**Kick-off: loading robot for tool grinders**

A supplier of loading cells to grinder builders wants a six-axis industrial robot arm with a double gripper. It takes tool blanks from a pallet, changes them for finished tools in the grinder, and runs unattended at night. They will take 400 a year and bolt it into their own cells.

**Work**
- Reach 856 mm, from waist axis to wrist centre.
- Payload 5 kg including the gripper, centred 50 mm in front of the flange.
- Axis speeds, waist to flange: 180, 180, 225, 400, 330 and 480°/s.
- Waist swing at least 280°. With gripper and hoses fitted, the flange must turn 180° to swap tools.
- Repeatability ±0.05 mm.
- Shanks of 6 to 10 mm to DIN 6535.

**Fitting in**
- Table: four M10 threads on a 160 mm square. Low locating pins touch the foot near its corners, to the right and rear, 93 mm from the waist axis.
- Tool flange: ISO 9409-1-31.5-4-M5.
- The cell's cabinet gives 200 V and 1 kW; air is at 5 bar.
- At most 52 kg with gripper, because cell builders lift it in with a small hoist.
- No loose cables between base and forearm, where they would catch on the grinder's door.

**Safety and surroundings**
- Grinding coolant splashes the arm and runs down it.
- If power or air fails, the arm must not drop and the tool must stay held.
- If control fails, the three main axes must still be stopped at the ends of their travel.

**Cost and shop**
Factory cost should be 11,000 dollars without the cabinet. We build machines in small series. Our boring head reaches 100 mm, and our fitters do no reaming or scraping at assembly.

The designer's answer:

**Holding 5 kg at full stretch**

The hard case is the arm level and straight. I set the shoulder axis J2 150 mm ahead of the waist and 350 mm up. The upper arm is 250 mm, and the forearm runs 450 mm along an axis 75 mm above the elbow: 150 + 250 + √(450² + 75²) = 856 mm. With J2 over the waist axis instead, the payload alone would load it with 5 × 9.81 × 0.986 = 48 N m; now it is 5 × 9.81 × 0.836 = 41 N m.

I estimate the links beyond J2 at 22.5 kg, centred 0.36 m out, which adds 79 N m and makes 120. A 400 W motor gives 1.27 N m. Through a 24 to 36 tooth belt and an 80:1 reducer, with a factor of 0.75 for losses, that is 114 N m: too little. J2 therefore gets 100:1 and is rated at 137 N m. It then needs 30 × 150 = 4,500 rpm for 180°/s, and the motor allows 5,000.

J1 lifts nothing, so 80:1 will do. I estimate 12 kg m² with the arm stretched, so its 300 N m peak reaches 180°/s in 12 × 3.14 / 300 = 0.13 s. J3 carries 5 × 9.81 × 0.586 = 29 N m of payload and, by my estimate, 30 of links, against 71 rated, from 300 W through 100:1. J4 and J5 each see 5 × 9.81 × 0.13 = 6.4 N m of payload and are rated at 12 and 16. J6 is rated at 5.4 N m, enough for 5 kg held 110 mm off its axis.

A repeatability of ±0.05 mm at 856 mm is 0.06 mrad, or 0.2 arc minutes. Planetary gears with a minute or more of backlash are out, so every axis has a strain wave reducer. Its crossed roller bearing also carries the link. At J1 that is about 160 N m of standing tilt, and the supplier must confirm the bearing for that plus the acceleration loads.

**One arm, beside the shoulder**

An upper arm on both sides would be stiffer. But the elbow housing reaches 132 mm to the right, so a second arm would have to stand outside that, and two bearings would have to line up without scraping. I use one arm on the left, so that the elbow can swing beside it. Its weakness is twist. The casting is a channel with a 9 mm back and 8 mm walls, and a 7 mm cast deck closes it to a box between the hubs. I estimate that this makes it some eighteen times stiffer in twist.

The links are A356 sand castings, heat-treated to T6. The shoulder cut from solid would start as a block of 350 × 190 × 210 mm, over 35 kg. Metal dies for thirteen different castings would not pay back at 400 a year and this cost aim; patterns do. The castings need draft, cores that can be shaken out, and about 2 mm of stock on the main machined faces. The size 32 reducers' 112 mm pilots lie beyond our boring head, so they get a fine milling pass to H8. The smaller reducer pilots are bored to H7.

To hold cost, J1 and J2 share reducer size, belt, pulleys, spacer and motor plate, and J4 and J5 share a motor. Motor plates, lids and brackets are laser-cut.

**Wires through turning joints**

A motor in line with its reducer would block the joint's centre, and the brief bars loose cables. So J1 to J4 have hollow reducers with the motor alongside on a belt, and the harness runs through acetal tubes that shield it from the fast shafts. The motor plates have slots, which let the belt on and tension it. For the large motors, plate and spacer are aluminium and lead heat away. The harness has slack turns at J1, J4 and J5, and twists along the axis at J2 and J3. It parts at plugs under the upper arm's cover.

At J5 an in-line motor would reach 55 + 15 + 114 = 184 mm from the centre line. With the motor at the fork's root and a belt of 121 mm centres, the cover ends at 98 mm. For J6 I considered bevel gears fed from the forearm, but they bring backlash back. A 50 W motor sits in the tilting wrist body instead, and its leads leave through the hollow trunnion. The fork's right cheek centres itself on the 6805 bearing before it is screwed down. One dowel in a slot that points at J5 clocks it, so nothing is reamed at assembly.

**When something fails**

J2 to J5 have brakes. J2's 1.5 N m holds 1.5 × 150 = 225 N m at the joint against 120 of load, and J3's holds 150 against 59. The 0.32 N m brakes of J4 and J5 hold 16 and 26, against 6.4 of payload. The gripper is closed by a spring and opened by air: 5 bar on a 25 mm piston gives 245 N against the spring's 160 N. The steel fingers have 90° vees for the shanks.

J1 and J3 run against steel posts with urethane pads. At J1's peak torque the force is 300 / 0.086 = 3.5 kN. Where the post's root fillet ends, its 19 × 14 mm section sees about 160 MPa and stays elastic, as S235 of this thickness yields at 225. In a crash the post bends and is renewed, which spares the castings. J2 has cast lugs that meet urethane blocks 30 mm thick, at 330 / 0.086 = 3.8 kN.

**Coolant**

Covers sit on 1 mm nitrile gaskets squeezed to about 0.8 mm at their screws. The shoulder's lid faces up, so it is 4.76 mm thick with twelve screws all round. Coolant that runs down the neck falls into a gutter 9 mm below the J1 seal and leaves by four 7 mm drains.

**Building and servicing it**

The ring and stop go on the pedestal. The shoulder is built with both its drives on the bench, set on and bolted from below. Then come the upper arm, the elbow with its two drives, the forearm tube, the harness, and the finished fork and wrist. The remaining lids and covers close next, and the gripper goes on last. A flat gauge in a pair of 5 mm slots sets each axis to zero. Four AA cells in the pedestal keep the encoder counts and change from outside.

**Check against the brief**

- Reach: met, 856 mm.
- Payload: the rated torques cover it with my estimated masses; the reducers' bearings are still to be confirmed. In a hard loading cycle I expect J3 to ask 119 N m of its 135 peak; to be tested.
- Speeds: met on motor speed; J2's motor is the fastest at 4,500 rpm. The motors' rated torque holds at 3,000 rpm, so full load at full speed is to be tested.
- Waist swing: met, 320°. Flange with gripper: met, 240°.
- Repeatability: to be tested.
- Shanks: met, 6 to 10 mm; each jaw opens 0.2 to 3.1 mm for them, of its 4.
- Table and flange: met, with foot holes on a 160 mm square, edges machined 93 mm from the waist axis, and the ISO 9409-1-31.5-4-M5 pattern.
- Supply: 200 V met. The motors add up to 1,350 W but do not all pull at once; the cycle's draw has to be worked out and the controller made to cap it, and 1 kW is to be tested. Air at 5 bar: met.
- Mass: met as drawn, 46 kg with gripper against 52; the thicker elbow housing has yet to be added.
- No loose cables from base to forearm: met. The gripper's hoses do run outside, from the forearm onward.
- Coolant: to be tested.
- Power or air failure: met while the belts are whole. The brakes sit on the motors, so a broken belt lets its axis run back; belts are a service item. Since the arm could then fall on a fitter, the manual has it propped before anyone reaches under it, and has each belt renewed after 5,000 hours of running. That figure is my own choice; the belts' life is still to be tested. J6 has no brake, so a heavy tool off its axis can turn the flange. What it holds without power must be worked out, and if that is too little for the tools, its motor needs a brake.
- Mechanical stops: fitted on all three main axes, but missed for J3 over part of J2's travel. Unless the upper arm leans about 45° forward, the arm can meet its own shoulder first, and with the upper arm far down the wrist can meet the pedestal. Before release, a safety circuit separate from the controller must watch the angles of J2 and J3, and cut the motors and apply the brakes in time to stop the arm short of both places. How it senses the two angles has to be worked out, since the motors' encoders report to the controller alone. The stopping distance, still to be tested, will cost J3 some of its travel. Crash behaviour is to be tested.
- Cost: not costed; parts and work must be priced against the 11,000 dollars before release. Sand patterns, shared drives and laser-cut sheet serve it.

Some weak spots stay open. Because the arm can meet its own shoulder or pedestal before J3's stop, the controller narrows J3 according to J2. The harness flexes on about 19 mm at J4 and 15 mm at J5, where 20 and 16 are usual, so it is a wearing part. Both turns must be widened to those radii, and the harness's life tested. With the gripper fitted, the controller keeps J5 within ±95° to clear the fork, and I expect the gripper's hoses to twist about 176° each way, which is more than I would like. Either they get a longer loop, still to be laid out, or J6 is cut from 240° toward the 180° that a swap needs. I estimate 54 MPa at the elbow housing's worst place at drive peak, against a fatigue strength of about 60. That is too close to accept in a casting that carries the forearm: I want at most 60 / 1.5 = 40 MPa, and that is missed. Before release the housing must be thickened there, which adds some weight. By how much, and on which side of the wall, has to be worked out around the belts, motors and harness that fill it. The thin elbow plate does not press its gasket beside the J4 seat, so the belt window under it has its own rubber cap. The shoulder has thick places behind 6.5 mm walls, so the foundry X-rays the first five castings there and pours no more until these are sound. The model still has the elbow housing unthickened, the harness's turns at J4 and J5 unwidened, and the gripper's hoses and J6's travel unchanged, and it lacks the safety circuit.

design.py (build123d, millimetres) builds the pieces and their assembly, and ends with product, the parts list, where each made piece names the folder of its shop programs. Its other words: bodies: what moves as one, the first standing still; joins: how the copies of a body hold; joints: a tree, each at 0 in the pose drawn; couples: gears, screws, belts and cables; order: each copy with the way it comes from, and how far; show: about six seconds of the product at work; stands: false if it is held, hung or bolted down; mounted: what a wall, door or bench holds; part_of: the larger machine; yearly: how many are made in a year; spec: the ratings, loads, sizes and flows of such a product; drives: what moves each axis; tools: tool points with their payload; harnesses: wires and cables with their ends, holds and runs, cut to length; tolerances: datums, sizes and fits that matter, by piece. Part 1 of 5:

FILE: design.py
"""Six-axis loading robot with the long forearm (reach 856) and a double gripper.

Each link has a frame of its own: x forward, y to the robot's left, z up, with the upper arm upright and the forearm level.
"""

import math
from collections import defaultdict
from dataclasses import dataclass, replace
from functools import cache

from build123d import *


# ---------------------------------------------------------------- axes
J2_AHEAD, J2_HEIGHT, ARM_LENGTH, J4_RISE, FOREARM_LENGTH, FLANGE_REACH = 150, 350, 250, 75, 450, 80
POSE = {"J1": 32, "J2": -34, "J3": 58, "J4": 17, "J5": 19, "J6": -201}
# J3 is counted from the upper arm, and the controller narrows it according to J2. Against the level the forearm swings through 315 degrees, from -185 to 130.
TRAVEL = {"J1": (-160, 160), "J2": (-35, 150), "J3": (-210, 70), "J4": (-190, 190), "J5": (-120, 120), "J6": (-360, 360)}
TOOL_TRAVEL = {"J5": (-95, 95), "J6": (-210, 30)}  # the controller's limits while this gripper and its hoses are on the flange

# ---------------------------------------------------------------- general sizes
STOCK, DRAFT, LEAD_IN = 2, 1, 0.5  # machining stock on castings; degrees; chamfer at the mouth of a seat
PILOT_PLAY, BORING_HEAD = 0.04, 100  # the play comes off the spigot; seats beyond the boring head get a fine milling pass
LID, THICK_LID, BRACKET, MOTOR_PLATE, COOLING_PLATE = 2.28, 4.76, 1.9, 6.35, 7.94  # sheet thicknesses
GASKET, SEATED = 1, 0.8  # as cut, and squeezed under its cover
COVER_WALL, COVER_SEAT, SPOT_FACE = 4.5, 6, 1.5
PITCH = {3: 0.5, 4: 0.7, 5: 0.8, 6: 1.0, 8: 1.25, 10: 1.5}
TAP_DRILL = {3: 2.5, 4: 3.3, 5: 4.2, 6: 5.0, 8: 6.8, 10: 8.5}
CLEARANCE = {3: 3.4, 4: 4.5, 5: 5.5, 6: 6.6, 8: 8.4, 10: 11}  # ISO 273, medium; fine for the piloted M8 circles
COUNTERBORE = {3: 6.5, 4: 8, 5: 9.5, 6: 11}
CAP_HEAD = {3: (5.5, 2.5), 4: (7, 3), 5: (8.5, 4), 6: (10, 5), 8: (13, 6), 10: (16, 8)}  # ISO 4762: head, key
BUTTON_HEAD = {3: (5.7, 2), 4: (7.6, 2.5), 6: (10.5, 4)}  # ISO 7380
WASHER = {4: (4.3, 9, 0.8), 5: (5.3, 10, 1), 10: (10.5, 20, 2)}  # ISO 7089: bore, outside, thickness
DOWEL, DOWEL_PRESS, DOWEL_SLIP, DOWEL_LENGTH = 5, 4.98, 5.03, 12  # pressed into one piece, a sliding fit in the other
PIN_HALF, PIN_GRIP, PIN_PLAY = 4, 0.02, 0.1  # pins that clock the reducers: pressed into the link, free in the unit
ZERO_SLOT, ZERO_DEPTH = 5, 2  # one on each side of every joint; a flat gauge enters both when the axis stands at 0

# ---------------------------------------------------------------- hard stops
OVERRUN = 1.5  # degrees from the end of an axis's travel to its buffer
STOP_PLATE, STOP_POST, STOP_FOOT, STOP_SUNK, STOP_SCREWS = 19.05, 14, (76, 12), 3, 56  # posts of J1 and J3
STOP_RADIUS, STOP_HEIGHT = {"J1": 86, "J3": 71}, {"J1": 53, "J3": 42}
ARM_LUGS, ARM_LUG_RADII, ARM_LUG_HEIGHT = ((-15, 7), (50, 28)), (72, 100), 22  # J2 lugs: striking flank and back, in degrees from the arm's length
STOP_BOSS, STOP_BOSS_HEIGHT = 22, 21  # on the shoulder, behind each J2 buffer

# ---------------------------------------------------------------- pedestal
FOOT, FOOT_TOP, FOOT_PAD, FOOT_RELIEF, FOOT_BOLTS = 190, 20, 28, 8, 160
FOOT_DATUM = 93  # machined edges, right and rear, that are pushed against pins in the table
FOOT_BOSS, FOOT_BOSS_TOP = (-62, -14, 92), 38
TABLE = 15  # how far the foot bolts go into the table
COLUMN, COLUMN_CORNER, COLUMN_TOP, COLUMN_WALL = 154, 36, 175, 7
TAIL_FACE, TAIL_WIDTH = -147, 132  # connector box behind the column
TAIL_WINDOW = (-46, 46, 24, 146)
BELLY_FACE, BELLY_WALL, BELLY_OPENING, BELLY_LID, BELLY_SEAT = 9, 9, 120, 144, 154  # opening under the column
RING_OD, RING_ID, RING_HEIGHT = 146, 140, 47
RING_SCREWS, RING_SCREW_HEIGHT = (135, 225), 5.5  # degrees from the front
CROWN_TOP, CROWN_UNDERSIDE = 193, 178  # boss inside the ring
GUTTER, GUTTER_FLOOR = 120, 186  # round the crown, 9 under the J1 seal: it takes the coolant that runs down the neck
DRAIN, DRAINS, DRAIN_HEIGHT = 7, (115, 155, 205, 245), 13.5  # through the ring, their sills 1 under the gutter's floor

# ---------------------------------------------------------------- shoulder
BARREL, SHOULDER_TOP, SHOULDER_BOTTOM, SHOULDER_CHIN = 70, 404, 228, 72
SHOULDER_REAR = -130
SHOULDER_RIGHT, SHOULDER_LEFT, SHOULDER_WALL = -98, 70, 6.5
NECK, J1_FACE, J2_FACE, J2_WALL = 137, 215, 72, 20  # the J2 pad is as wide as the neck
J2_ZERO = 40  # degrees ahead of the top, between two flange screws
LUG_INSIDE, LUG_OUTSIDE, LUG_BOTTOM, LUG_WIDTH = 76, 92, 209, 34
HATCH, HATCH_FACE, HATCH_RIM = (-108, 55, -47, 47), 405, 11
HATCH_PITCH = (43.5, 52.5)  # of the twelve screws all round its lid
DOME_HEIGHT, DOME_TAPER = 28, 18
EYEBOLTS, EYEBOLT_WALL = [(-100, -78, 401), (J2_AHEAD, 32, 417)], 16  # M10; the folded robot's weight hangs under the line between them

# ---------------------------------------------------------------- upper arm
ARM_HUB, ARM_HEAD, ARM_WAIST = 62, 56, 49  # radii at J2 and J3; half width between them
ARM_BACK, ARM_FLOOR, ARM_RIM, ARM_WALL, ARM_COVER = 95, 104, 146, 8, 18
ARM_BAR_AT, ARM_BAR_FACE, ARM_DECK, ARM_DECK_ENDS = 122, 132, (121, 128), (56, 200)  # the deck closes the channel to a box between the hubs

# ---------------------------------------------------------------- elbow
ELBOW_RIGHT, ELBOW_LEFT, ELBOW_BOTTOM, ELBOW_TOP, ELBOW_BEVEL = -132, 54, -44, 136, 27
ELBOW_FRONT, ELBOW_SEAM, ELBOW_WALL = 60, 2, 7
ELBOW_CHIN = ((35, ELBOW_BOTTOM), (ELBOW_FRONT, -6))  # slope under the front face
ELBOW_COVER, ELBOW_COVER_DROP = 122, 18  # rear end
ELBOW_LUG, ELBOW_LUG_TIP = (47, -13, 22), 82  # lug that ends J3's forward travel: its right side, bottom and top as cast
ELBOW_HORN = ((58, 15), (58, 58), (50, 59), (33, 31), (45, 15))  # that for the backward travel, seen from the side
LUG_CUT = (61.5, 13)  # start and width of the cut that finishes their flanks
MOUNT_X, MOUNT_HOLES = 30, (-87, -67, 2, 22)  # threads on top for the user's equipment
EAR, EAR_INSIDE, J3_FACE, J4_FACE = 55, 44, 66, 49
EAR_ROOT = (35, 2)  # the ear runs on under the floor at its full size to the first, and fades out at the second
J4_BOSS, J4_WALL, J4_BOSS_TAPER = 60, 18, 30  # cone behind the J4 seat: radius at the seat, depth, degrees
J4_ZERO = 22  # left of the axis
EAR_GAP, EAR_SEAL = 4, 6  # between the ear and the cover's notch, and the foam strip that closes it
EAR_CORNER, EAR_SEAL_END = 3, 2.5  # the gasket stops short of the ear, and the strip's ends stand proud of the cover's rim to fill that corner
WINDOW_CAP, WINDOW_CAP_HEIGHT, WINDOW_CAP_GRIP = 40, 7, 0.3  # end cap for a shaft seal's bore to DIN 3760, and its oversize

# ---------------------------------------------------------------- forearm and wrist
TUBE_REAR, TUBE_FRONT, TUBE_WIDTH, TUBE_HEIGHT, TUBE_CORNER, TUBE_WALL = 67.5, 235, 96, 102, 14, 5.5
CREST_REAR, CREST_RISE, CREST_RADIUS = 100, 4.4, 125  # arched back of the tube
TUBE_FLANGE, TUBE_FLANGE_WIDTH, TUBE_SCREWS = 11, 130, (57, 32)
FORK_GAP, FORK_OUTSIDE, FORK_HEIGHT, FORK_ROOT, FORK_TIP = 42, 67, 112, 365, 51
CHEEK_REAR, CHEEK_FLOOR, CHEEK_BAR_FACE = 251, -49, -57
RIGHT_COVER, LEFT_COVER = 17, 30
HOSE_POST, HOSE_POST_LENGTH, HOSE_TIE = 13, 22, 42
J5_FACE, J6_FACE = 55, 44
AIR_PLATE_X, AIR_PLATE_FACE, AIR_PLATE = 286, 52, (54, 42, 6)
CLAMP_SCREW_AT = (319, 20, 54)  # for a user's hose clamp
VALVE, VALVE_ASIDE = (34, 14, 26), -5
VALVE_RING, GRIPPER_RING = (6, 1, 0.75), (14, 1.5, 1.15)  # O-rings round the air ports: bore, cord, depth of the recess
WRIST_REAR, WRIST_SIDE, WRIST_HEIGHT, WRIST_SHOULDER = -63, 40, 86, 12
NOSE_OD, NOSE_LENGTH, NOSE_BORE = 80, 27.5, 56
TRUNNION_FLANGE, TRUNNION_THICK, TRUNNION_CIRCLE, TRUNNION_BORE, TRUNNION_ACCESS = 60, 6, 51, 18, 43
BEARING, BEARING_GRIP = (25, 37, 7), 0.01  # 6805 with two seals, on a k6 journal
WRIST_STOP, WRIST_STOP_TURN, WRIST_BUFFER, STOP_GROOVE = 37, 122, (8, 12, 5), (13.5, 4)  # J5 stop: radius, degrees each way
FLANGE_PILOT, FLANGE_RECESS, FLANGE_CIRCLE = 40, 20, 31.5  # ISO 9409-1-31.5-4-M5
FLANGE_LENGTH, FLANGE_COLLAR, FLANGE_SPIGOT = 17, 6.5, 24

# ---------------------------------------------------------------- gripper
GRIPPER_TURN = 180  # on the flange, so that the hoses are unwound in the middle of J6's range
DISC, DISC_THICK = 100, 8
BLOCK_FRONT, BLOCK_WIDTH, BLOCK_APEX, BLOCK_FACE, GRIPPER_ANGLE = 46, 44, -18, 68, 45
GUARD, GUARD_THICK = 63, 3.04
GRIPPER, GRIPPER_LENGTH, GRIPPER_SCREWS, JAW_STROKE = 42, 29, 34, 4
FINGER_TIP, FINGER_WIDTH, FINGER_FOOT, FINGER_HEIGHT, FINGER_SCREWS = (0.3, 7), 10, 4, 22, (10.5, 16.5)
JAW_WIDTH, FINGER_LENGTH, FINGER_VEE, FINGER_LEAD_IN = 9, 20, 4, 1  # root of a 90 degree vee, jaws shut: it centres shanks of 6 to 10 (DIN 6535)

# ---------------------------------------------------------------- drives and wiring
BELT_PITCH, BELT_WIDTH, BELT_BACK, PITCH_LINE = 5, 9, 1.6, 0.57  # HTD 5M
GROOVE_DEPTH, GROOVE_ROOT, GROOVE_TIP, GROOVE_MOUTH = 2.2, 1.6, 0.48, 4.2  # depth, radii at root and tips, width across the tips' roundings
SPACER, SPACER_GRIP, SPACER_ANGLES, SPACER_FLAT = 20.5, 10, (150, 225), 33
SPACER_OD = {32: 99, 25: 81, 20: 67}
SLACKEN, TIGHTEN, SLOT_PLAY = 4.5, 1.5, 0.8  # how far a motor slides each way from its nominal place; its slots are ISO 273, coarse
KEY, KEY_LENGTH, KEY_AT, KEY_SUNK = 5, 20, 16, 3  # DIN 6885 A, in the 14 shafts
PULLEY_GAP, PULLEY_LENGTH, PULLEY_FLANGE, PULLEY_RECESS = 2, 14, 2.5, 3
STOCK_PULLEY_HUB, STOCK_PULLEY_LENGTH = 6.5, 19.5
STOCK_PULLEY_AT, BELT_AT = -1.15, 11.15  # from the belt side of the motor plate
OUTPUT_PROUD, TUBE_COLLAR, SHAFT_FLAT, END_WEB = 5, 2, 0.5, 2
SPOUT, SPOUT_LENGTH, SPOUT_BELL = 24, 18, 3.5  # the J4 cable tube runs on through a hole of this size, past the screw heads, and ends in a bell mouth
BRACKET_HEIGHT, BRACKET_ASIDE, BRACKET_STRIP, BRACKET_OFF, BRACKET_FOOT, BRACKET_BEND = 62, 26, 14, 6, 35, 2
BRACKET_LIFT = 45  # that of J3 stands on two standoffs, which gives the loom the length to twist in
BRACKET_SCREWS = [(-BRACKET_ASIDE, 19), (-BRACKET_ASIDE, 29)]
BAR_TIES, BAR_WIDTH, BAR_SCREWS = {"arm bar": 58, "cheek bar": 40}, 10, [(0, -15), (0, 15)]
ARM_SWEEP = 50  # radius on which the loom turns from the J2 and J3 axes into the upper arm
TIE_NOTCH, TIE_WAIST = 6, 6  # a tie sits between two notches and cannot walk
BOARD, BOARD_THICK, BOARD_SCREWS, BOARD_AT, STANDOFF = (64, 36), 1.6, (56, 28), (-10, 83), 8
SOCKET, SOCKET_FLANGE, SOCKET_SCREWS = 30, 38, 29.4  # MIL-DTL-26482 shell 20
POWER_AT, SIGNAL_AT, BATTERY_AT, AIR_AT, SILENCER_AT = (-29, 44), (29, 44), (-17, 124), (28, 132), (28, 110)
EARTH_AT, PEDESTAL_EARTH_AT, ARM_EARTH_AT, EARTH_WASHER, EARTH_RING = (35, 92), (40, 167), (0, 27), 0.5, 1
BATTERY_BOX, BATTERY_DEPTH, BATTERY_SCREWS, CELL_PITCH = 36, 56, 46, 15.5


@dataclass(frozen=True)
class Reducer:
    """Strain wave unit. Its flange seats on z = 0, the pilot lies below and the output looks toward +z."""
    size: int
    ratio: int
    gear: float
    flange: float
    height: float
    pilot: float
    depth: float
    case_bolts: tuple  # circle, count, thread
    output: float
    output_bolts: tuple
    shaft: float
    bore: float
    back_circle: float
    grams: int

    @property
    def face(self):
        return self.height + OUTPUT_PROUD

    @property
    def name(self):
        return f"Size {self.size} ratio {self.ratio}"

    @property
    def pin(self):
        return 4 if self.size > 14 else 3


# Sizes 32, 25 and 20 have the flange, pilot and screw circle of the CSG-2UH pattern, and are ordered with a hollow input shaft
SIZE_32 = Reducer(32, 80, 80, 138, 20, 112, 26, (125, 12, 6), 84, (66, 8, 8), 45, 33, 88, 3000)
SIZE_25 = Reducer(25, 80, 63, 107, 18, 85, 22, (96, 10, 5), 68, (54, 8, 6), 38, 27, 71, 1600)
SIZE_20 = Reducer(20, 50, 50, 93, 16, 70, 20, (82, 8, 5), 56, (44, 8, 5), 30, 20, 58, 1000)
SIZE_17 = Reducer(17, 50, 43, 79, 14, 60, 15, (69, 6, 4), 46, (34, 6, 4), 8, 0, 0, 650)
SIZE_14 = Reducer(14, 50, 35, 73, 14, 56, 22, (65, 6, 3), 54, (47, 6, 3), 14, 8.04, 0, 550)


@dataclass(frozen=True)
class Motor:
    """AC servo motor. Its face is z = 0, the shaft points to +z and the sockets stand on the +x side."""
    watts: int
    torque: float
    frame: float
    pilot: float
    circle: float
    thread: int
    shaft: float
    stator: float
    rotor: float
    brake: float
    encoder: float

    @property
    def large(self):
        return self.frame > 50

    @property
    def plate(self):
        """The large motors shed their heat through an aluminium plate."""
        return COOLING_PLATE if self.large else MOTOR_PLATE

    @property
    def shaft_length(self):
        return 30 if self.large else 25


@dataclass(frozen=True)
class Buffer:
    """Urethane block on z = 0, with two sunk screws."""
    size: tuple
    screws: tuple
    thread: int
    grip: float


POST_BUFFER = Buffer((20, 25, 8), ((-5, -7.5), (5, -7.5)), 3, 3)
ARM_BUFFER = Buffer((28, 20, 30), ((-7, 0), (7, 0)), 4, 7)  # takes the arm's 38 J in about 10 mm, at 9 kN

MOTORS = {
    "J1": Motor(400, 1.27, 60, 50, 70, 5, 14, 72, 30, 0, 28),
    "J2": Motor(400, 1.27, 60, 50, 70, 5, 14, 72, 30, 35, 28),
    "J3": Motor(300, 0.95, 60, 50, 70, 5, 14, 62, 30, 35, 28),
    "J4": Motor(100, 0.32, 40, 30, 46, 4, 8, 62, 18, 28, 24),
    "J6": Motor(50, 0.16, 40, 30, 46, 4, 8, 46, 18, 0, 24),
}
MOTORS["J5"] = MOTORS["J4"]
REDUCERS = {"J1": SIZE_32, "J2": replace(SIZE_32, ratio=100), "J3": SIZE_25, "J4": SIZE_20, "J5": SIZE_17, "J6": SIZE_14}
BELTS = {"J1": (24, 36, 74.4), "J2": (24, 36, 74.4), "J3": (24, 30, 67.3), "J4": (24, 24, 70), "J5": (15, 24, 121)}  # teeth on motor and reducer, centres

FRONT, REAR, LEFT, RIGHT, UP, DOWN = (1, 0, 0), (-1, 0, 0), (0, 1, 0), (0, -1, 0), (0, 0, 1), (0, 0, -1)
STANDING, HANGING = (Align.CENTER, Align.CENTER, Align.MIN), (Align.CENTER, Align.CENTER, Align.MAX)


# ================================================================ sketching and feature tools
def seat(at, out, across=None):
    """A frame on a face. Seen from outside, its y is up on upright faces."""
    usual = {FRONT: LEFT, REAR: RIGHT, LEFT: REAR}.get(tuple(out), FRONT)
    return Plane(origin=at, x_dir=across or usual, z_dir=out).location


def on_round(diameter, degrees, z):
    """A frame on the outside of an upright cylinder."""
    return Rot(0, 0, degrees) * seat((diameter / 2, 0, z), FRONT)


def point(frame, *at):
    return tuple(round(v, 4) + 0.0 for v in (frame * Pos(*at)).position)


def way(frame, along):
    return tuple(round(v, 7) + 0.0 for v in (frame * Pos(*along)).position - frame.position)


def polar(radius, degrees):
    return radius * math.cos(math.radians(degrees)), radius * math.sin(math.radians(degrees))


def bolt_circle(diameter, count, start=None):
    return [polar(diameter / 2, (180 / count if start is None else start) + 360 * k / count) for k in range(count)]


def corners(length, width):
    return [(a * length / 2, b * width / 2) for a, b in ((-1, -1), (1, -1), (1, 1), (-1, 1))]


def rounded(*vertices):
    """The corner circles (u, v, r) of an anticlockwise polygon (u, v, fillet); hollow corners get a negative r."""
    circles = []
    for k, (u, v, r) in enumerate(vertices):
        here = Vector(u, v)
        before = (here - Vector(vertices[k - 1][:2])).normalized()
        after = (Vector(vertices[(k + 1) % len(vertices)][:2]) - here).normalized()
        turn = before.cross(after).Z
        centre = here + (after - before) * (r / abs(turn))
        circles.append((centre.X, centre.Y, math.copysign(r, turn)))
    return circles


def oblong(u0, u1, v0, v1, r):
    return [(u0 + r, v0 + r, r), (u1 - r, v0 + r, r), (u1 - r, v1 - r, r), (u0 + r, v1 - r, r)]


def centred(length, width, r):
    return oblong(-length / 2, length / 2, -width / 2, width / 2, r)


def normals(circles):
    """The outward normal of the tangent from each circle to the next."""
    found = []
    for (u, v, r), (u2, v2, r2) in zip(circles, circles[1:] + circles[:1]):
        angle = math.atan2(v2 - v, u2 - u) - math.acos((r - r2) / math.hypot(u2 - u, v2 - v))
        found.append(Vector(math.cos(angle), math.sin(angle)))
    return found


def inset(circles, by, least=4):
    """The same outline further in; corners keep a radius of at least `least`."""
    sides, moved = normals(circles), []
    for k, (u, v, r) in enumerate(circles):
        lack = max(least - (r - by), 0) if r > 0 else 0
        shift = (sides[k - 1] + sides[k]) * (lack / (1 + sides[k - 1].dot(sides[k])))
        moved.append((u - shift.X, v - shift.Y, r - by + lack))
    return moved


def outline(circles):
    """The face inside a band of arcs and tangents laid anticlockwise round the circles."""
    sides, edges = normals(circles), []
    for k, (u, v, r) in enumerate(circles):
        u2, v2, r2 = circles[(k + 1) % len(circles)]
        centre, before, after = Vector(u, v), sides[k - 1], sides[k]
        turn = math.atan2(before.cross(after).Z, before.dot(after))
        half = math.degrees(turn % math.tau if r > 0 else turn) / 2
        edges.append(Edge.make_three_point_arc(centre + before * r, centre + before.rotate(Axis.Z, half) * r, centre + after * r))
        edges.append(Edge.make_line(centre + after * r, Vector(u2, v2) + after * r2))
    return Face(Wire(edges))


def drafted(circles, height, taper=DRAFT, edge=0):
    """An outline drawn up (or down) from z = 0 with draft, its far edge rounded."""
    if height < 0:
        return Rot(180, 0, 0) * drafted([(u, -v, r) for u, v, r in reversed(circles)], -height, taper, edge)
    with BuildPart() as lump:
        extrude(outline(circles), height, dir=UP, taper=taper)
        if edge:
            fillet(lump.faces().sort_by(Axis.Z)[-1].edges(), edge)
    return lump.solid()


def prism(circles, z0, z1):
    return Pos(0, 0, z0) * drafted(circles, z1 - z0, 0)


def boss(at, radius, z0, z1, taper=2):
    """A round boss with that radius at z0, drafted toward z1."""
    far = radius - abs(z1 - z0) * math.tan(math.radians(taper))
    plane = Plane((*at, z0), x_dir=FRONT, z_dir=UP if z1 > z0 else DOWN)
    return Solid.make_cone(radius, far, abs(z1 - z0), plane) if taper else Solid.make_cylinder(radius, abs(z1 - z0), plane)


def chamfered(section):
    """The corners (r, z) of a section whose points may carry a chamfer as a third number."""
    points = []
    for k, (r, z, *cut) in enumerate(section):
        for other in (section[k - 1], section[(k + 1) % len(section)]) if cut else ():
            share = cut[0] / math.dist((r, z), other[:2])
            points.append((r + (other[0] - r) * share, z + (other[1] - z) * share))
        if not cut:
            points.append((r, z))
    return points


def turned(section):
    with BuildPart() as piece:
        with BuildSketch(Plane.XZ):
            Polygon(*chamfered(section), align=None)
        revolve(axis=Axis.Z)
    return piece.part


def sleeve(bore, outside, z0, z1):
    return turned([(bore / 2, z0), (outside / 2, z0), (outside / 2, z1), (bore / 2, z1)])


def face_off(frame, circles=None, depth=40):
    """Machines away what stands above the frame's plane, all over or within an outline."""
    add(frame * prism(circles or centred(1200, 1200, 10), 0, depth), mode=Mode.SUBTRACT)


@dataclass
class Holes:
    """Like holes that go from a frame's plane toward its -z. kind: drill, ream, flat (counterbore), spot (face), mill or bore."""
    frame: Location
    points: list
    d: float
    depth: float
    kind: str = "drill"
    through: bool = False
    thread: int = 0
    thread_depth: float = 0
    above: float = 0  # height of metal above the plane that the tool also takes
    fine_pitch: float = 0

    def seats(self, lift=0):
        return [self.frame * Pos(u, v, lift) for u, v in self.points]

    def section(self):
        r, floor = self.d / 2, -self.depth
        tip = 0 if self.through or self.kind not in ("drill", "ream") else r / math.tan(math.radians(59))
        if self.thread and self.through:
            wall = [(self.thread / 2, floor), (self.thread / 2, 0)]
        elif self.thread:
            wall = [(r, floor), (r, -self.thread_depth), (self.thread / 2, -self.thread_depth), (self.thread / 2, 0)]
        elif self.kind == "bore":
            wall = [(r, floor), (r, -LEAD_IN), (r + LEAD_IN, 0)]
        elif self.kind == "ream" and not self.through:
            wall = [(r - 0.1, floor), (r - 0.1, floor + 1), (r, floor + 1), (r, 0)]
        else:
            wall = [(r, floor), (r, self.above)]
        return [(0, floor - tip), *wall, (0, wall[-1][1])]

    def rooms(self):
        tool = turned(self.section())
        return [at * tool for at in self.seats()]


@dataclass
class Pocket:
    """An oblong or a slot, milled from a frame's plane toward its -z."""
    frame: Location
    circles: list
    depth: float
    kind: str = "pocket"

    def rooms(self):
        return [self.frame * prism(self.circles, -self.depth, 0)]


def slot(frame, start, stop, depth=ZERO_DEPTH, width=ZERO_SLOT):
    return Pocket(frame, [(*start, width / 2), (*stop, width / 2)], depth)


def tapped(frame, points, m, length):
    return Holes(frame, points, TAP_DRILL[m], length + 3 * PITCH[m], thread=m, thread_depth=length)


def tapped_through(frame, points, m, wall):
    return Holes(frame, points, TAP_DRILL[m], wall, through=True, thread=m, thread_depth=wall)


def clear(frame, points, m, wall):
    return Holes(frame, points, CLEARANCE[m], wall, through=True)


def sunk(frame, points, d, depth, above=0):
    return Holes(frame, points, d, depth, "flat", above=above)


def dowelled(frame, points, d=DOWEL_PRESS, length=DOWEL_LENGTH / 2):
    return Holes(frame, points, d, length + 1.5, "ream")


def bored(frame, d, depth, through=False):
    return Holes(frame, [(0, 0)], d, depth, "bore", through)


def milled(frame, d, depth, through=False, points=((0, 0),), above=0):
    return Holes(frame, list(points), d, depth, "mill", through, above=above)


def drill(holes):
    for group in holes.values():
        add(group.rooms(), mode=Mode.SUBTRACT)


def lifted(frame, z):
    return frame * Pos(0, 0, z)


def flipped(frame, z=0):
    """The frame on the far side of a wall, looking the other way."""
    return frame * Pos(0, 0, z) * Rot(180, 0, 0)


HOME = Location()

# ================================================================ frames of the links and of the joints in them
BASE = Pos(0, 0, TABLE) * Rot(0, 0, -90)
SHOULDER = BASE * Rot(0, 0, POSE["J1"])
ARM = SHOULDER * Pos(J2_AHEAD, 0, J2_HEIGHT) * Rot(0, POSE["J2"], 0)
ELBOW = ARM * Pos(0, 0, ARM_LENGTH) * Rot(0, POSE["J3"], 0)
FOREARM = ELBOW * Pos(0, 0, J4_RISE) * Rot(POSE["J4"], 0, 0)
WRIST = FOREARM * Pos(FOREARM_LENGTH, 0, 0) * Rot(0, POSE["J5"], 0)
TOOL = WRIST * Pos(FLANGE_REACH, 0, 0) * Rot(POSE["J6"] + GRIPPER_TURN, 0, 0)
LINKS = {"base": BASE, "shoulder": SHOULDER, "upper arm": ARM, "elbow": ELBOW, "forearm": FOREARM, "wrist": WRIST, "tool": TOOL}

MOTOR_TILT = {"J2": -20, "J3": 15}  # degrees above the level, behind the axis
# Where each reducer's flange seats, in the link that carries it; x points to the motor.
CASE = {
    "J1": seat((0, 0, J1_FACE), DOWN, REAR),
    "J2": seat((J2_AHEAD, J2_FACE, J2_HEIGHT), LEFT) * Rot(0, 0, MOTOR_TILT["J2"]),
    "J3": seat((0, J3_FACE, 0), LEFT) * Rot(0, 0, MOTOR_TILT["J3"]),
    "J4": seat((J4_FACE, 0, J4_RISE), FRONT, RIGHT),
    "J5": seat((FOREARM_LENGTH, J5_FACE, 0), RIGHT, REAR),
    "J6": seat((J6_FACE, 0, 0), FRONT, UP),
}
# The face that seats on each reducer's output, in the link that the output carries; z looks at the reducer.
HUB = {
    "J1": seat((0, 0, J1_FACE - SIZE_32.face), UP),
    "J2": seat((0, J2_FACE + SIZE_32.face, 0), RIGHT),
    "J3": seat((0, J3_FACE + SIZE_25.face, ARM_LENGTH), RIGHT),
    "J4": seat((J4_FACE + SIZE_20.face, 0, 0), REAR),
    "J5": seat((0, J5_FACE - SIZE_17.face, 0), LEFT),
    "J6": seat((-FLANGE_LENGTH, 0, 0), REAR, DOWN),
}
HUB_WALL = {"J1": 12, "J2": 12, "J3": 13, "J4": 11, "J5": 9, "J6": FLANGE_COLLAR}
CASE_THREAD = {"J1": 13.5, "J2": 13.5, "J3": 14, "J4": 11, "J5": 10, "J6": 7.5}
HUB_RECESS = {"J1": 3, "J2": 4, "J3": 3, "J4": 2.5, "J5": 4}


def pin_point(bolts):
    """The clocking pin stands on a bolt circle, between two screws."""
    return [(bolts[0] / 2, 0)]


def case_holes(joint, wall, through=True):
    """Pilot bore, tapped circle and pin hole for a reducer's flange."""
    unit = REDUCERS[joint]
    circle, count, m = unit.case_bolts
    return {f"{joint} pilot": bored(CASE[joint], unit.pilot, wall, through),
            f"{joint} flange screws": tapped(CASE[joint], bolt_circle(circle, count), m, CASE_THREAD[joint]),
            f"{joint} flange pin": dowelled(CASE[joint], pin_point(unit.case_bolts), unit.pin - PIN_GRIP, PIN_HALF)}


def hub_holes(joint):
    """Pilot recess, screw holes, their spot face, pin hole and cable way for a reducer's output."""
    unit, wall, recess = REDUCERS[joint], HUB_WALL[joint], HUB_RECESS[joint]
    circle, count, m = unit.output_bolts
    holes = {f"{joint} output recess": bored(lifted(HUB[joint], recess), unit.output, recess),
             f"{joint} screw seat": milled(flipped(HUB[joint], -wall - STOCK), circle + CAP_HEAD[m][0] + 2, STOCK, above=3 * (joint == "J5")),
             f"{joint} output screws": clear(HUB[joint], bolt_circle(circle, count), m, wall),
             f"{joint} output pin": dowelled(HUB[joint], pin_point(unit.output_bolts), unit.pin - PIN_GRIP, PIN_HALF)}
    if unit.bore:
        holes[f"{joint} cable way"] = milled(HUB[joint], SPOUT if unit is SIZE_20 else unit.bore, wall, through=True)
    return holes


def ribbed(circles, height, bosses, radius=7.5, taper=2, edge=4):
    """The room in a cast tub or cover, less the bosses that run down its wall."""
    with BuildPart() as room:
        add(drafted(circles, height, taper, edge))
        add([boss(at, radius, 0, height, -2) for at in bosses], mode=Mode.SUBTRACT)
    return room.part


def scallop(circles, at, radius, z0, z1):
    """The notch in a cover's edge in which a screw head sits."""
    here = Vector(at)
    out = (outline(circles).outer_wire().closest_points(here)[0] - here).normalized()
    far, top = here + out * 20, radius + (z1 - z0) * math.tan(math.radians(DRAFT))
    return Pos(0, 0, z1) * drafted([(*at, top), (far.X, far.Y, top + 3)], z0 - z1)


def cover_casting(circles, screws, height, taper, edge):
    """The outer shape of a cover, and the room in it."""
    with BuildPart() as blank:
        add(drafted(circles, height, taper, edge))
        add([scallop(circles, at, 5, COVER_SEAT + SPOT_FACE, height + 1) for at in screws], mode=Mode.SUBTRACT)
    return blank.part, ribbed(inset(circles, COVER_WALL, 8), height - COVER_WALL, screws, 9.5, taper, max(edge - COVER_WALL, 3))


def cover(blank, room, holes):
    with BuildPart() as piece:
        add(blank)
        add(room, mode=Mode.SUBTRACT)
        drill(holes)
    return piece.part


def cover_holes(screws, m=4, spot=9, thick=COVER_SEAT):
    return {"screw holes": clear(flipped(HOME), [(u, -v) for u, v in screws], m, thick),
            "screw seats": sunk(lifted(HOME, thick + SPOT_FACE), screws, spot, SPOT_FACE)}


def gasket(circles, opening, screws, m=4, land=7):
    with BuildPart() as piece:
        with BuildSketch():
            add(outline(circles))
            add(outline(opening), mode=Mode.SUBTRACT)
            if land:
                with Locations(*screws):
                    Circle(land)
                add(outline(circles), mode=Mode.INTERSECT)
            with Locations(*screws):
                Circle(CLEARANCE[m] / 2, mode=Mode.SUBTRACT)
        extrude(amount=GASKET)
    return piece.part


def lid(circles, screws, thickness=LID):
    with BuildPart() as piece:
        with BuildSketch():
            add(outline(circles))
            with Locations(*screws):
                Circle(CLEARANCE[4] / 2, mode=Mode.SUBTRACT)
        extrude(amount=thickness)
    return piece.part


# ================================================================ stop posts of J1 and J3
STOP_POINTS = [(-STOP_SCREWS / 2, 0), (STOP_SCREWS / 2, 0)]
STOP_FACE = STOP_POST / 2 + POST_BUFFER.size[2]
POST_FOOT = seat((0, 0, STOP_PLATE / 2), LEFT, FRONT)  # in the post's frame


def stop_seat_holes(frame):
    """The foot is keyed in a pocket, so its screws take no shear."""
    return {"stop pocket": Pocket(frame, centred(STOP_FOOT[0] + 0.3, STOP_PLATE + 11, 5), STOP_SUNK),
            "stop screws": tapped(lifted(frame, -STOP_SUNK), STOP_POINTS, 8, 15)}


def lug_flanks(joint, post):
    """(side, frame) for both ends of the travel. The frame's x runs along the buffer's face; at 0 the post stands `post` degrees round from the link's x."""
    return [(side, Rot(0, 0, post - end - side * OVERRUN) * Pos(0, -side * STOP_FACE)) for side, end in zip((-1, 1), TRAVEL[joint])]


def buffer_seats(joint):
    return [seat((side * STOP_POST / 2, STOP_HEIGHT[joint] - POST_BUFFER.size[1] / 2, STOP_PLATE / 2), (side, 0, 0), (0, 0, -side)) for side in (1, -1)]


def stop_holes(joint):
    return {"screw holes": clear(lifted(POST_FOOT, STOP_FOOT[1]), STOP_POINTS, 8, STOP_FOOT[1]),
            **{f"buffer {k} screws": tapped(at, POST_BUFFER.screws, POST_BUFFER.thread, 6) for k, at in enumerate(buffer_seats(joint), 1)}}


def stop_post(joint):
    """Stays elastic under the drive's peak torque. In a crash at full speed it bends at about 9 kN, spares the castings, and is renewed."""
    (length, foot), height = STOP_FOOT, STOP_HEIGHT[joint]
    half = [(length / 2, 0, 0.5), (length / 2, foot, 2), (STOP_POST / 2, foot, 5), (STOP_POST / 2, height, 1)]
    with BuildPart() as piece:
        with BuildSketch():
            add(outline(rounded(*half, *[(-u, v, r) for u, v, r in reversed(half)])))
        extrude(amount=STOP_PLATE)
        drill(stop_holes(joint))
    return piece.part


def make_waist_stop():
    return stop_post("J1")


def make_elbow_stop():
    return stop_post("J3")


# ================================================================ pedestal
TAIL = seat((TAIL_FACE, 0, 0), REAR)
BELLY = seat((0, 0, BELLY_FACE), DOWN)
DECK = seat((0, 0, COLUMN_TOP), UP)
TAIL_PLATE = inset(oblong(*TAIL_WINDOW, 6), -13)
TAIL_SIDE_SCREWS = [(u, v) for u in (-52.5, 52.5) for v in (28, 85, 142)]
TAIL_END_SCREWS = [(0, TAIL_WINDOW[2] - 6.5), (0, TAIL_WINDOW[3] + 6.5)]  # below and above the window
TAIL_SCREWS = TAIL_SIDE_SCREWS + TAIL_END_SCREWS
BELLY_SCREWS = bolt_circle((BELLY_OPENING + BELLY_LID) / 2, 4)
SOLE = seat((0, 0, 0), DOWN)
WAIST_STOP = DECK * Pos(-STOP_RADIUS["J1"], 0) * Rot(0, 0, 90)
FOOT_POINTS = corners(FOOT_BOLTS, FOOT_BOLTS)
RING_SPIGOT, RING_WALL = RING_ID - 0.2, (RING_OD - RING_ID) / 2
PEDESTAL_HOLES = {
    **hub_holes("J1"),
    **{f"ring screw {k}": tapped(DECK * on_round(RING_SPIGOT, turn, RING_SCREW_HEIGHT), [(0, 0)], 4, 9) for k, turn in enumerate(RING_SCREWS, 1)},
    **stop_seat_holes(WAIST_STOP),
    "J1 zero": slot(DECK, (SHOULDER_REAR + 24, 0), (TAIL_FACE - 6, 0)),
    "foot bolts": clear(SOLE, FOOT_POINTS, 10, FOOT_TOP),
    "washer seats": Holes(lifted(HOME, FOOT_TOP), FOOT_POINTS, WASHER[10][1] + 2, WASHER[10][2], "spot", above=1),
    **{f"{name} datum edge": slot(SOLE * Rot(0, 0, turn), (-FOOT / 2, FOOT_DATUM + 10), (FOOT / 2, FOOT_DATUM + 10), FOOT_RELIEF - 1, 20)
       for name, turn in (("right", 0), ("rear", 90))},
    "bottom lid screws": tapped_through(BELLY, BELLY_SCREWS, 4, BELLY_WALL),
    "connector plate screws": tapped_through(TAIL, TAIL_SIDE_SCREWS, 4, 9),
    "connector plate end screws": tapped(TAIL, TAIL_END_SCREWS, 4, 8),
    "earth screw": tapped(TAIL, [PEDESTAL_EARTH_AT], 4, 7),
}


def column_plan(wall, rear):
    half, side, r = COLUMN / 2 - wall, TAIL_WIDTH / 2 - wall, COLUMN_CORNER - wall
    mid = half - r
    right = [(rear + 6, -side + 6, 6), (-72, -side - 16 - wall, -16 - wall), (-mid + 6, -mid, r), (mid, -mid, r)]
    return right + [(u, -v, radius) for u, v, radius in reversed(right)]


@cache
def pedestal_blank():
    parting = Pos(0, 0, FOOT_RELIEF)
    with BuildPart() as blank:
        add(parting * drafted(centred(FOOT, FOOT, 6), FOOT_TOP - FOOT_RELIEF, 2, 2))
        add(parting * drafted(column_plan(0, TAIL_FACE - 5), COLUMN_TOP + STOCK - FOOT_RELIEF))
        root = [e for e in blank.edges().filter_by_position(Axis.Z, FOOT_TOP - 0.01, FOOT_TOP + 0.01)
                if max(abs((e @ 0.5).X), abs((e @ 0.5).Y)) < FOOT / 2 - 6]
        fillet(root, 7)
        rear, front, side = FOOT_BOSS
        add(parting * drafted(oblong(rear, front, -side, side, 8), FOOT_BOSS_TOP - FOOT_RELIEF, 2, 5))
        for u, v in corners(FOOT - FOOT_PAD, FOOT - FOOT_PAD):
            add(Pos(u, v, FOOT_RELIEF) * drafted(centred(FOOT_PAD, FOOT_PAD, 6), -FOOT_RELIEF - STOCK, 2))
        add(boss((0, 0), BELLY_LID / 2 + 2, FOOT_RELIEF, BELLY_FACE - STOCK))
        add(boss((0, 0), RING_ID / 2 + STOCK, COLUMN_TOP + STOCK, CROWN_TOP + STOCK))
    return blank.part


@cache
def pedestal_room():
    floor, roof = BELLY_FACE + BELLY_WALL, COLUMN_TOP - 14
    with BuildPart() as room:
        add(Pos(0, 0, floor) * drafted(column_plan(COLUMN_WALL, TAIL_FACE + 9 - 3), roof - floor, edge=3))
        split(bisect_by=Plane.YZ.offset(TAIL_FACE + 9))
        add([lifted(WAIST_STOP, roof - COLUMN_TOP) * boss(at, 12, 0, -14, 5) for at in STOP_POINTS], mode=Mode.SUBTRACT)
        add(boss((0, 0), 54, roof, CROWN_UNDERSIDE - STOCK, 10))
        add(boss((0, 0), BELLY_OPENING / 2, floor, BELLY_FACE - STOCK, 0))
        add(TAIL * prism(oblong(*TAIL_WINDOW, 6), -10, 6))
    return room.part


def make_pedestal():
    with BuildPart() as piece:
        add(pedestal_blank())
        add(pedestal_room(), mode=Mode.SUBTRACT)
        face_off(SOLE)
        face_off(TAIL)
        add(BELLY * boss((0, 0), BELLY_SEAT / 2, 0, STOCK, 0), mode=Mode.SUBTRACT)
        crown = [(0, CROWN_TOP), (GUTTER / 2, CROWN_TOP), (GUTTER / 2, GUTTER_FLOOR), (RING_SPIGOT / 2, GUTTER_FLOOR, LEAD_IN), (RING_SPIGOT / 2, COLUMN_TOP)]
        add(turned([*crown, (200, COLUMN_TOP), (200, 200), (0, 200)]), mode=Mode.SUBTRACT)
        drill(PEDESTAL_HOLES)
    return piece.part


RING_SECTION = [(RING_ID / 2, 0, LEAD_IN), (RING_OD / 2, 0, LEAD_IN), (RING_OD / 2, RING_HEIGHT, LEAD_IN), (RING_ID / 2, RING_HEIGHT, LEAD_IN)]
RING_SEATS = [on_round(RING_OD, turn, RING_SCREW_HEIGHT) for turn in RING_SCREWS]
RING_HOLES = {**{f"screw hole {k}": clear(at, [(0, 0)], 4, RING_WALL + 1) for k, at in enumerate(RING_SEATS, 1)},
              **{f"drain {k}": Holes(on_round(RING_OD, turn, DRAIN_HEIGHT), [(0, 0)], DRAIN, RING_WALL + 1, through=True) for k, turn in enumerate(DRAINS, 1)}}


def make_waist_ring():
    with BuildPart() as piece:
        add(turned(RING_SECTION))
        drill(RING_HOLES)
    return piece.part


BOTTOM_LID_HOLES = {"bracket screws": tapped_through(lifted(HOME, THICK_LID), BRACKET_SCREWS, 4, THICK_LID)}


def make_bottom_lid():
    with BuildPart() as piece:
        with BuildSketch():
            Circle(BELLY_LID / 2)
            with Locations(*BELLY_SCREWS):
                Circle(CLEARANCE[4] / 2, mode=Mode.SUBTRACT)
        extrude(amount=THICK_LID)
        drill(BOTTOM_LID_HOLES)
    return piece.part


def make_bottom_gasket():
    with BuildPart() as piece:
        with BuildSketch():
            Circle(BELLY_LID / 2)
            Circle(BELLY_OPENING / 2, mode=Mode.SUBTRACT)
            with Locations(*BELLY_SCREWS):
                Circle(CLEARANCE[4] / 2, mode=Mode.SUBTRACT)
        extrude(amount=GASKET)
    return piece.part


BATTERY_POINTS = corners(BATTERY_SCREWS, 24)
BOARD_POINTS = [(BOARD_AT[0] + u, BOARD_AT[1] + v) for u, v in corners(*BOARD_SCREWS)]
CONNECTOR_PLATE_HOLES = {
    "socket screws": tapped_through(lifted(HOME, THICK_LID), [(a + u, b + v) for a, b in (POWER_AT, SIGNAL_AT) for u, v in corners(SOCKET_SCREWS, SOCKET_SCREWS)], 3, THICK_LID),
    "battery box screws": tapped_through(Pos(*BATTERY_AT, THICK_LID), BATTERY_POINTS, 3, THICK_LID),
    "earth screw": tapped_through(lifted(HOME, THICK_LID), [EARTH_AT], 4, THICK_LID),
    "silencer": tapped_through(lifted(HOME, THICK_LID), [SILENCER_AT], 5, THICK_LID),
    "standoffs": tapped_through(lifted(HOME, THICK_LID), BOARD_POINTS, 3, THICK_LID),
}


def make_connector_plate():
    with BuildPart() as piece:
        add(lid(TAIL_PLATE, TAIL_SCREWS, THICK_LID))
        with BuildSketch():
            with Locations(POWER_AT, SIGNAL_AT):
                Circle(SOCKET / 2 + 0.25)
            with Locations(BATTERY_AT):
                RectangleRounded(BATTERY_BOX + 1, BATTERY_BOX + 1, 4)
            with Locations(AIR_AT):
                Circle(8.25)
        extrude(amount=THICK_LID, mode=Mode.SUBTRACT)
        drill(CONNECTOR_PLATE_HOLES)
    return piece.part


def make_connector_gasket():
    return gasket(TAIL_PLATE, oblong(*TAIL_WINDOW, 6), TAIL_SCREWS, land=0)


# ================================================================ shoulder
SIDE = seat((0, 0, 0), RIGHT)  # a link's middle plane, seen from the right
SHOULDER_SIDE = seat((0, SHOULDER_RIGHT, 0), RIGHT)
HATCH_SEAT = seat((0, 0, HATCH_FACE), UP)
J2_AT = (J2_AHEAD, J2_HEIGHT)
SHOULDER_PROFILE = [(SHOULDER_REAR + 14, SHOULDER_BOTTOM + 14, 14), (SHOULDER_CHIN - 8, SHOULDER_BOTTOM + 30, 30), (*J2_AT, BARREL),
                    (60, SHOULDER_TOP + 150, -150), (SHOULDER_REAR + 14, SHOULDER_TOP - 14, 14)]
SHOULDER_COVER = [(-24, 244, 8), (62, 260, 24), (*J2_AT, BARREL - 4), (82, 413, -20), (-24, 384, 8)]
SHOULDER_DOME = [(62, 262, 23), (*J2_AT, BARREL - 5.5), (58, 345, 25)]
SHOULDER_WINDOW = [(-10, 258, 8), (60, 262, 12), (*J2_AT, 52), (90, 399, -20), (-10, 371, 8)]
SHOULDER_SCREWS = [(-25, 243), (-25, 272), (-25, 313), (-25, 385), (30, 243), (62, 386), (136, 277),
                   *[(J2_AHEAD + u, J2_HEIGHT + v) for u, v in (polar(59.5, a) for a in (0, 97))]]
HATCH_LID = oblong(HATCH[0] - HATCH_RIM, HATCH[1] + HATCH_RIM, HATCH[2] - HATCH_RIM, HATCH[3] + HATCH_RIM, 5)
HATCH_SCREWS = [((HATCH[0] + HATCH[1]) / 2 + i * HATCH_PITCH[0], j * HATCH_PITCH[1]) for i in range(-2, 3) for j in (-1, 0, 1) if j or abs(i) == 2]
J2_DIAL = seat((J2_AHEAD, J2_FACE, J2_HEIGHT), LEFT, UP)
J2_STOPS = [(side, J2_DIAL * Rot(0, 0, end + lug[0] + side * OVERRUN) * Pos(0, side * ARM_BUFFER.size[2])) for side, end, lug in zip((-1, 1), TRAVEL["J2"], ARM_LUGS)]
J2_BUFFERS = [at * seat((sum(ARM_LUG_RADII) / 2, 0, STOP_BOSS_HEIGHT / 2), (0, -side, 0)) for side, at in J2_STOPS]
SHOULDER_HOLES = {
    "J2 pad": milled(lifted(CASE["J2"], STOCK), SIZE_32.flange + 4, STOCK),
    **case_holes("J1", SHOULDER_BOTTOM + SHOULDER_WALL + 2 - J1_FACE),
    **case_holes("J2", J2_WALL),
    "cover screws": tapped_through(SHOULDER_SIDE, SHOULDER_SCREWS, 4, 12),
    "hatch screws": tapped_through(HATCH_SEAT, HATCH_SCREWS, 4, 10),
    "J1 zero": slot(seat((0, 0, SHOULDER_BOTTOM), DOWN), (SHOULDER_REAR + 30, 0), (SHOULDER_REAR, 0)),
    "J2 zero": slot(J2_DIAL, polar(BARREL - 4, J2_ZERO), polar(BARREL + 4, J2_ZERO), 8),
}

for k, ((side, at), face, eye) in enumerate(zip(J2_STOPS, J2_BUFFERS, EYEBOLTS), 1):
    SHOULDER_HOLES |= {f"buffer {k} seat": slot(lifted(at, STOP_BOSS_HEIGHT), *[(r, -side * 10) for r in ARM_LUG_RADII], STOP_BOSS_HEIGHT, 20),
                       f"buffer {k} screws": tapped(face, ARM_BUFFER.screws, ARM_BUFFER.thread, 11),
                       f"eyebolt {k} seat": Holes(lifted(Pos(*eye), 3), [(0, 0)], 26, 3, "spot"),
                       f"eyebolt {k}": tapped_through(Pos(*eye), [(0, 0)], 10, EYEBOLT_WALL)}


@cache
def shoulder_blank():
    lug = rounded((LUG_INSIDE, LUG_BOTTOM, 2), (LUG_OUTSIDE, LUG_BOTTOM, 4), (LUG_OUTSIDE, 232, 20), (122, 270, 4), (LUG_INSIDE, 250, 4))
    pad = oblong(HATCH[0] - HATCH_RIM - 2, HATCH[1] + HATCH_RIM + 2, SHOULDER_TOP - 10, HATCH_FACE + STOCK + 1, 2)
    with BuildPart() as blank:
        add([SIDE * drafted(lug, side * LUG_WIDTH / 2, 2) for side in (1, -1)])
        for side, flank in lug_flanks("J1", 180):
            face_off(flank * seat((0, 0, 0), (0, side, 0)))
        add(SIDE * drafted(SHOULDER_PROFILE, STOCK - SHOULDER_RIGHT, edge=6))
        add(SIDE * drafted(SHOULDER_PROFILE, -SHOULDER_LEFT, edge=5))
        for side in (1, -1):
            add(SIDE * drafted(pad, side * (HATCH[3] + HATCH_RIM + 1)))
        add(boss((0, 0), NECK / 2, J1_FACE - STOCK, SHOULDER_BOTTOM + 4, 0))
        add(CASE["J2"] * boss((0, 0), NECK / 2, SHOULDER_LEFT - J2_FACE - 5, STOCK, DRAFT))
        for side, at in J2_STOPS:
            plan = oblong(ARM_LUG_RADII[0] - 1, ARM_LUG_RADII[1] + 1, *sorted((-side * (STOCK + 0.5), side * STOP_BOSS)), 3)
            add(lifted(at, -8) * drafted(plan, STOP_BOSS_HEIGHT + 8))
    return blank.part


@cache
def shoulder_room():
    inside = inset(SHOULDER_PROFILE, SHOULDER_WALL)
    with BuildPart() as room:
        add(SIDE * drafted(inside, -SHOULDER_RIGHT - 12, edge=3))
        add(SIDE * drafted(inside, 8 - SHOULDER_LEFT, edge=3))
        add(CASE["J2"] * boss((0, 0), BARREL + 7, 0, -J2_WALL, 20), mode=Mode.SUBTRACT)
        add([boss((x, y), 11, z - EYEBOLT_WALL, z, -5) for x, y, z in EYEBOLTS], mode=Mode.SUBTRACT)
        add(SHOULDER_SIDE * prism(SHOULDER_WINDOW, -13, STOCK))
        add(HATCH_SEAT * prism(oblong(*HATCH, 8), -14, STOCK + 1))
        for joint in ("J1", "J2"):
            add(CASE[joint] * boss((0, 0), SIZE_32.pilot / 2 - STOCK, STOCK, -24, 0))
    return room.part


def make_shoulder():
    with BuildPart() as piece:
        add(shoulder_blank())
        add(shoulder_room(), mode=Mode.SUBTRACT)
        face_off(SHOULDER_SIDE)
        face_off(CASE["J1"], centred(NECK + 10, NECK + 10, 5))
        face_off(HATCH_SEAT, inset(HATCH_LID, -5))
        drill(SHOULDER_HOLES)
    return piece.part


SHOULDER_COVER_HOLES = cover_holes(SHOULDER_SCREWS, thick=COVER_SEAT - SPOT_FACE)


@cache
def shoulder_cover_casting():
    notched = SHOULDER_SCREWS[-3:]
    with BuildPart() as blank:
        add(Pos(0, 0, COVER_SEAT) * drafted(SHOULDER_DOME, DOME_HEIGHT - COVER_SEAT, DOME_TAPER, 10))
        add([scallop(SHOULDER_COVER, at, 5, COVER_SEAT, DOME_HEIGHT + 1) for at in notched], mode=Mode.SUBTRACT)
        add(drafted(SHOULDER_COVER, COVER_SEAT, 3))
    return blank.part, ribbed(inset(SHOULDER_DOME, 4), DOME_HEIGHT - COVER_WALL, notched, 10, DOME_TAPER, 6)


def make_shoulder_cover():
    return cover(*shoulder_cover_casting(), SHOULDER_COVER_HOLES)


def make_shoulder_gasket():
    return gasket(SHOULDER_COVER, SHOULDER_WINDOW, SHOULDER_SCREWS, land=0)


def make_shoulder_lid():
    return lid(HATCH_LID, HATCH_SCREWS, THICK_LID)


def make_shoulder_lid_gasket():
    return gasket(HATCH_LID, oblong(*HATCH, 8), HATCH_SCREWS, land=0)


# ================================================================ upper arm
ARM_SIDE = seat((0, ARM_RIM, 0), LEFT)
ARM_INNER = seat((0, ARM_BACK, 0), RIGHT)
ARM_BAR = seat((0, ARM_BAR_FACE, ARM_BAR_AT), LEFT, UP)
ARM_PROFILE = [(0, 0, ARM_HUB), (ARM_WAIST + 300, 140, -300), (0, ARM_LENGTH, ARM_HEAD), (-ARM_WAIST - 300, 140, -300)]
ARM_SCREWS = [(side * u, v) for side in (1, -1) for u, v in ((39, -39), (49, 50), (42.5, 115), (45, 205), (35, 285))]
ELBOW_STOP = ARM_INNER * Pos(0, ARM_LENGTH - STOP_RADIUS["J3"])
ARM_LUG_FACE = lifted(ARM_INNER, ARM_LUG_HEIGHT)
ARM_HOLES = {
    "J2 hub face": milled(lifted(HUB["J2"], HUB_RECESS["J2"] + STOCK), 112, STOCK),
    **hub_holes("J2"),
    **hub_holes("J3"),
    "cover screws": tapped(ARM_SIDE, ARM_SCREWS, 4, 11),
    "cable bar screws": tapped(ARM_BAR, BAR_SCREWS, 4, 8),
    "earth screw": tapped(ARM_BAR, [ARM_EARTH_AT], 4, 7),
    **stop_seat_holes(ELBOW_STOP),
    "J2 zero": slot(ARM_LUG_FACE, polar(ARM_LUG_RADII[0] - 3, 90 - J2_ZERO), polar(ARM_LUG_RADII[1] + 3, 90 - J2_ZERO)),
    "J3 zero": slot(ARM_INNER, (ARM_HEAD - 5, ARM_LENGTH), (ARM_HEAD + 3, ARM_LENGTH), 5),
}


@cache
def upper_arm_room():
    rim = lifted(ARM_SIDE, STOCK)
    deep = ARM_RIM + STOCK - ARM_FLOOR
    floor = lifted(rim, -deep)
    with BuildPart() as room:
        add(rim * ribbed(inset(ARM_PROFILE, ARM_WALL), -deep, ARM_SCREWS, 6))
        add(floor * drafted(oblong(-60, 60, ARM_BAR_AT - 7, ARM_BAR_AT + 7, 3), ARM_BAR_FACE + STOCK - ARM_FLOOR, 3), mode=Mode.SUBTRACT)
        add(lifted(ARM_SIDE, -ARM_RIM) * prism(oblong(-70, 70, *ARM_DECK_ENDS, 3), *ARM_DECK), mode=Mode.SUBTRACT)
        for u, _ in STOP_POINTS:
            add(ELBOW_STOP * prism([(u, 0, 10), (2 * u, 0, 10)], ARM_BACK - ARM_DECK[0], 0), mode=Mode.SUBTRACT)
        add(floor * boss((0, 0), 46, 0, HUB["J2"].position.Y + HUB_WALL["J2"] + STOCK - ARM_FLOOR, 20), mode=Mode.SUBTRACT)
    return room.part


@cache
def upper_arm_blank():
    with BuildPart() as blank:
        add(lifted(ARM_SIDE, STOCK) * drafted(ARM_PROFILE, ARM_BACK - ARM_RIM - STOCK, 1.5, 6))
        for joint, radius in (("J2", 53), ("J3", 46)):
            top = HUB_RECESS[joint] + STOCK
            add(HUB[joint] * boss((0, 0), radius, HUB[joint].position.Y - ARM_BACK, top, 5))
        for rays in map(sorted, ARM_LUGS):
            lug = rounded(*[(*polar(ARM_LUG_RADII[1], 90 + a), 3) for a in rays], *[(*polar(ARM_LUG_RADII[0], 90 + a), 3) for a in reversed(rays)])
            add(lifted(ARM_SIDE, STOCK) * drafted(inset(lug, -1), ARM_BACK - ARM_RIM - ARM_LUG_HEIGHT - 2 * STOCK))
    return blank.part


def make_upper_arm():
    with BuildPart() as piece:
        add(upper_arm_blank())
        add(upper_arm_room(), mode=Mode.SUBTRACT)
        face_off(ARM_SIDE)
        face_off(ARM_BAR, centred(29, 67, 9.5), 4)
        face_off(ARM_LUG_FACE)
        face_off(lifted(HUB["J3"], HUB_RECESS["J3"]), centred(120, 120, 5))
        drill(ARM_HOLES)
    return piece.part


ARM_COVER_HOLES = cover_holes(ARM_SCREWS)


@cache
def arm_cover_casting():
    return cover_casting(ARM_PROFILE, ARM_SCREWS, ARM_COVER, 5, 9)


def make_arm_cover():
    return cover(*arm_cover_casting(), ARM_COVER_HOLES)


def make_arm_gasket():
    return gasket(ARM_PROFILE, inset(ARM_PROFILE, ARM_WALL), ARM_SCREWS, land=6)


# ================================================================ elbow
ELBOW_FACE = seat((ELBOW_FRONT, 0, 0), FRONT)
ELBOW_BACK = seat((ELBOW_SEAM, 0, 0), REAR)
ELBOW_PLATE = rounded((-100, 17, 8), (28, 17, 8), (50, 39, 8), (50, 106, 8), (27, 129, 8), (-102, 129, 8), (-123, 108, 8), (-123, 40, 8))
ELBOW_PLATE_SCREWS = [(-86, 121), (-32, 122), (-115, 101), (-116, 46), (-90, 24), (-36, 24), (30, 30), (33, 116)]
ELBOW_PLUGS = [(-108, 85), (-47, 35)]
ELBOW_WINDOW = ELBOW_FACE * Pos(-81, J4_RISE)  # the J4 belt is checked through it, and a cap then seals it
ELBOW_SCREWS = [(112, -24), (112, 116), (-34, 116), (12, -35)]  # seen from behind
J3_DIAL = seat((0, J3_FACE, 0), LEFT, FRONT)
GAUGE_PORT = seat((27, ELBOW_RIGHT + 0.5, J4_RISE - 2), RIGHT)  # a spring gauge goes through it to set the J4 belt
ELBOW_HOLES = {
    **case_holes("J3", J3_FACE - EAR_INSIDE + 1, through=False),
    "J4 flange room": milled(lifted(CASE["J4"], ELBOW_FRONT - J4_FACE), SIZE_20.flange + 1, ELBOW_FRONT - J4_FACE),
    **case_holes("J4", J4_WALL),
    "belt window": bored(ELBOW_WINDOW, WINDOW_CAP, 12, through=True),
    "plate screws": tapped(ELBOW_FACE, ELBOW_PLATE_SCREWS, 4, 8),
    "plugs": tapped_through(ELBOW_FACE, ELBOW_PLUGS, 6, 14),
    "cover screws": tapped(ELBOW_BACK, ELBOW_SCREWS, 5, 11),
    **{f"lug flank {k}": slot(J3_DIAL * flank, *[(r, side * LUG_CUT[1] / 2) for r in (LUG_CUT[0], ELBOW_LUG_TIP + 5)], J3_FACE - ELBOW_LEFT, LUG_CUT[1])
       for k, (side, flank) in enumerate(lug_flanks("J3", 90), 1)},
    "J3 zero": slot(J3_DIAL, (STOP_RADIUS["J3"], 0), (ELBOW_LUG_TIP + 3, 0)),
    "J4 zero": slot(ELBOW_FACE, (J4_ZERO, ELBOW_TOP - 3.5), (J4_ZERO, ELBOW_TOP + 3), 8),
    "mounting threads": replace(tapped(seat((MOUNT_X, 0, ELBOW_TOP - 0.4), UP), [(0, y) for y in MOUNT_HOLES], 5, 8), above=1),
    "gauge port": tapped_through(lifted(GAUGE_PORT, 0.5), [(0, 0)], 4, ELBOW_WALL + 1),
}
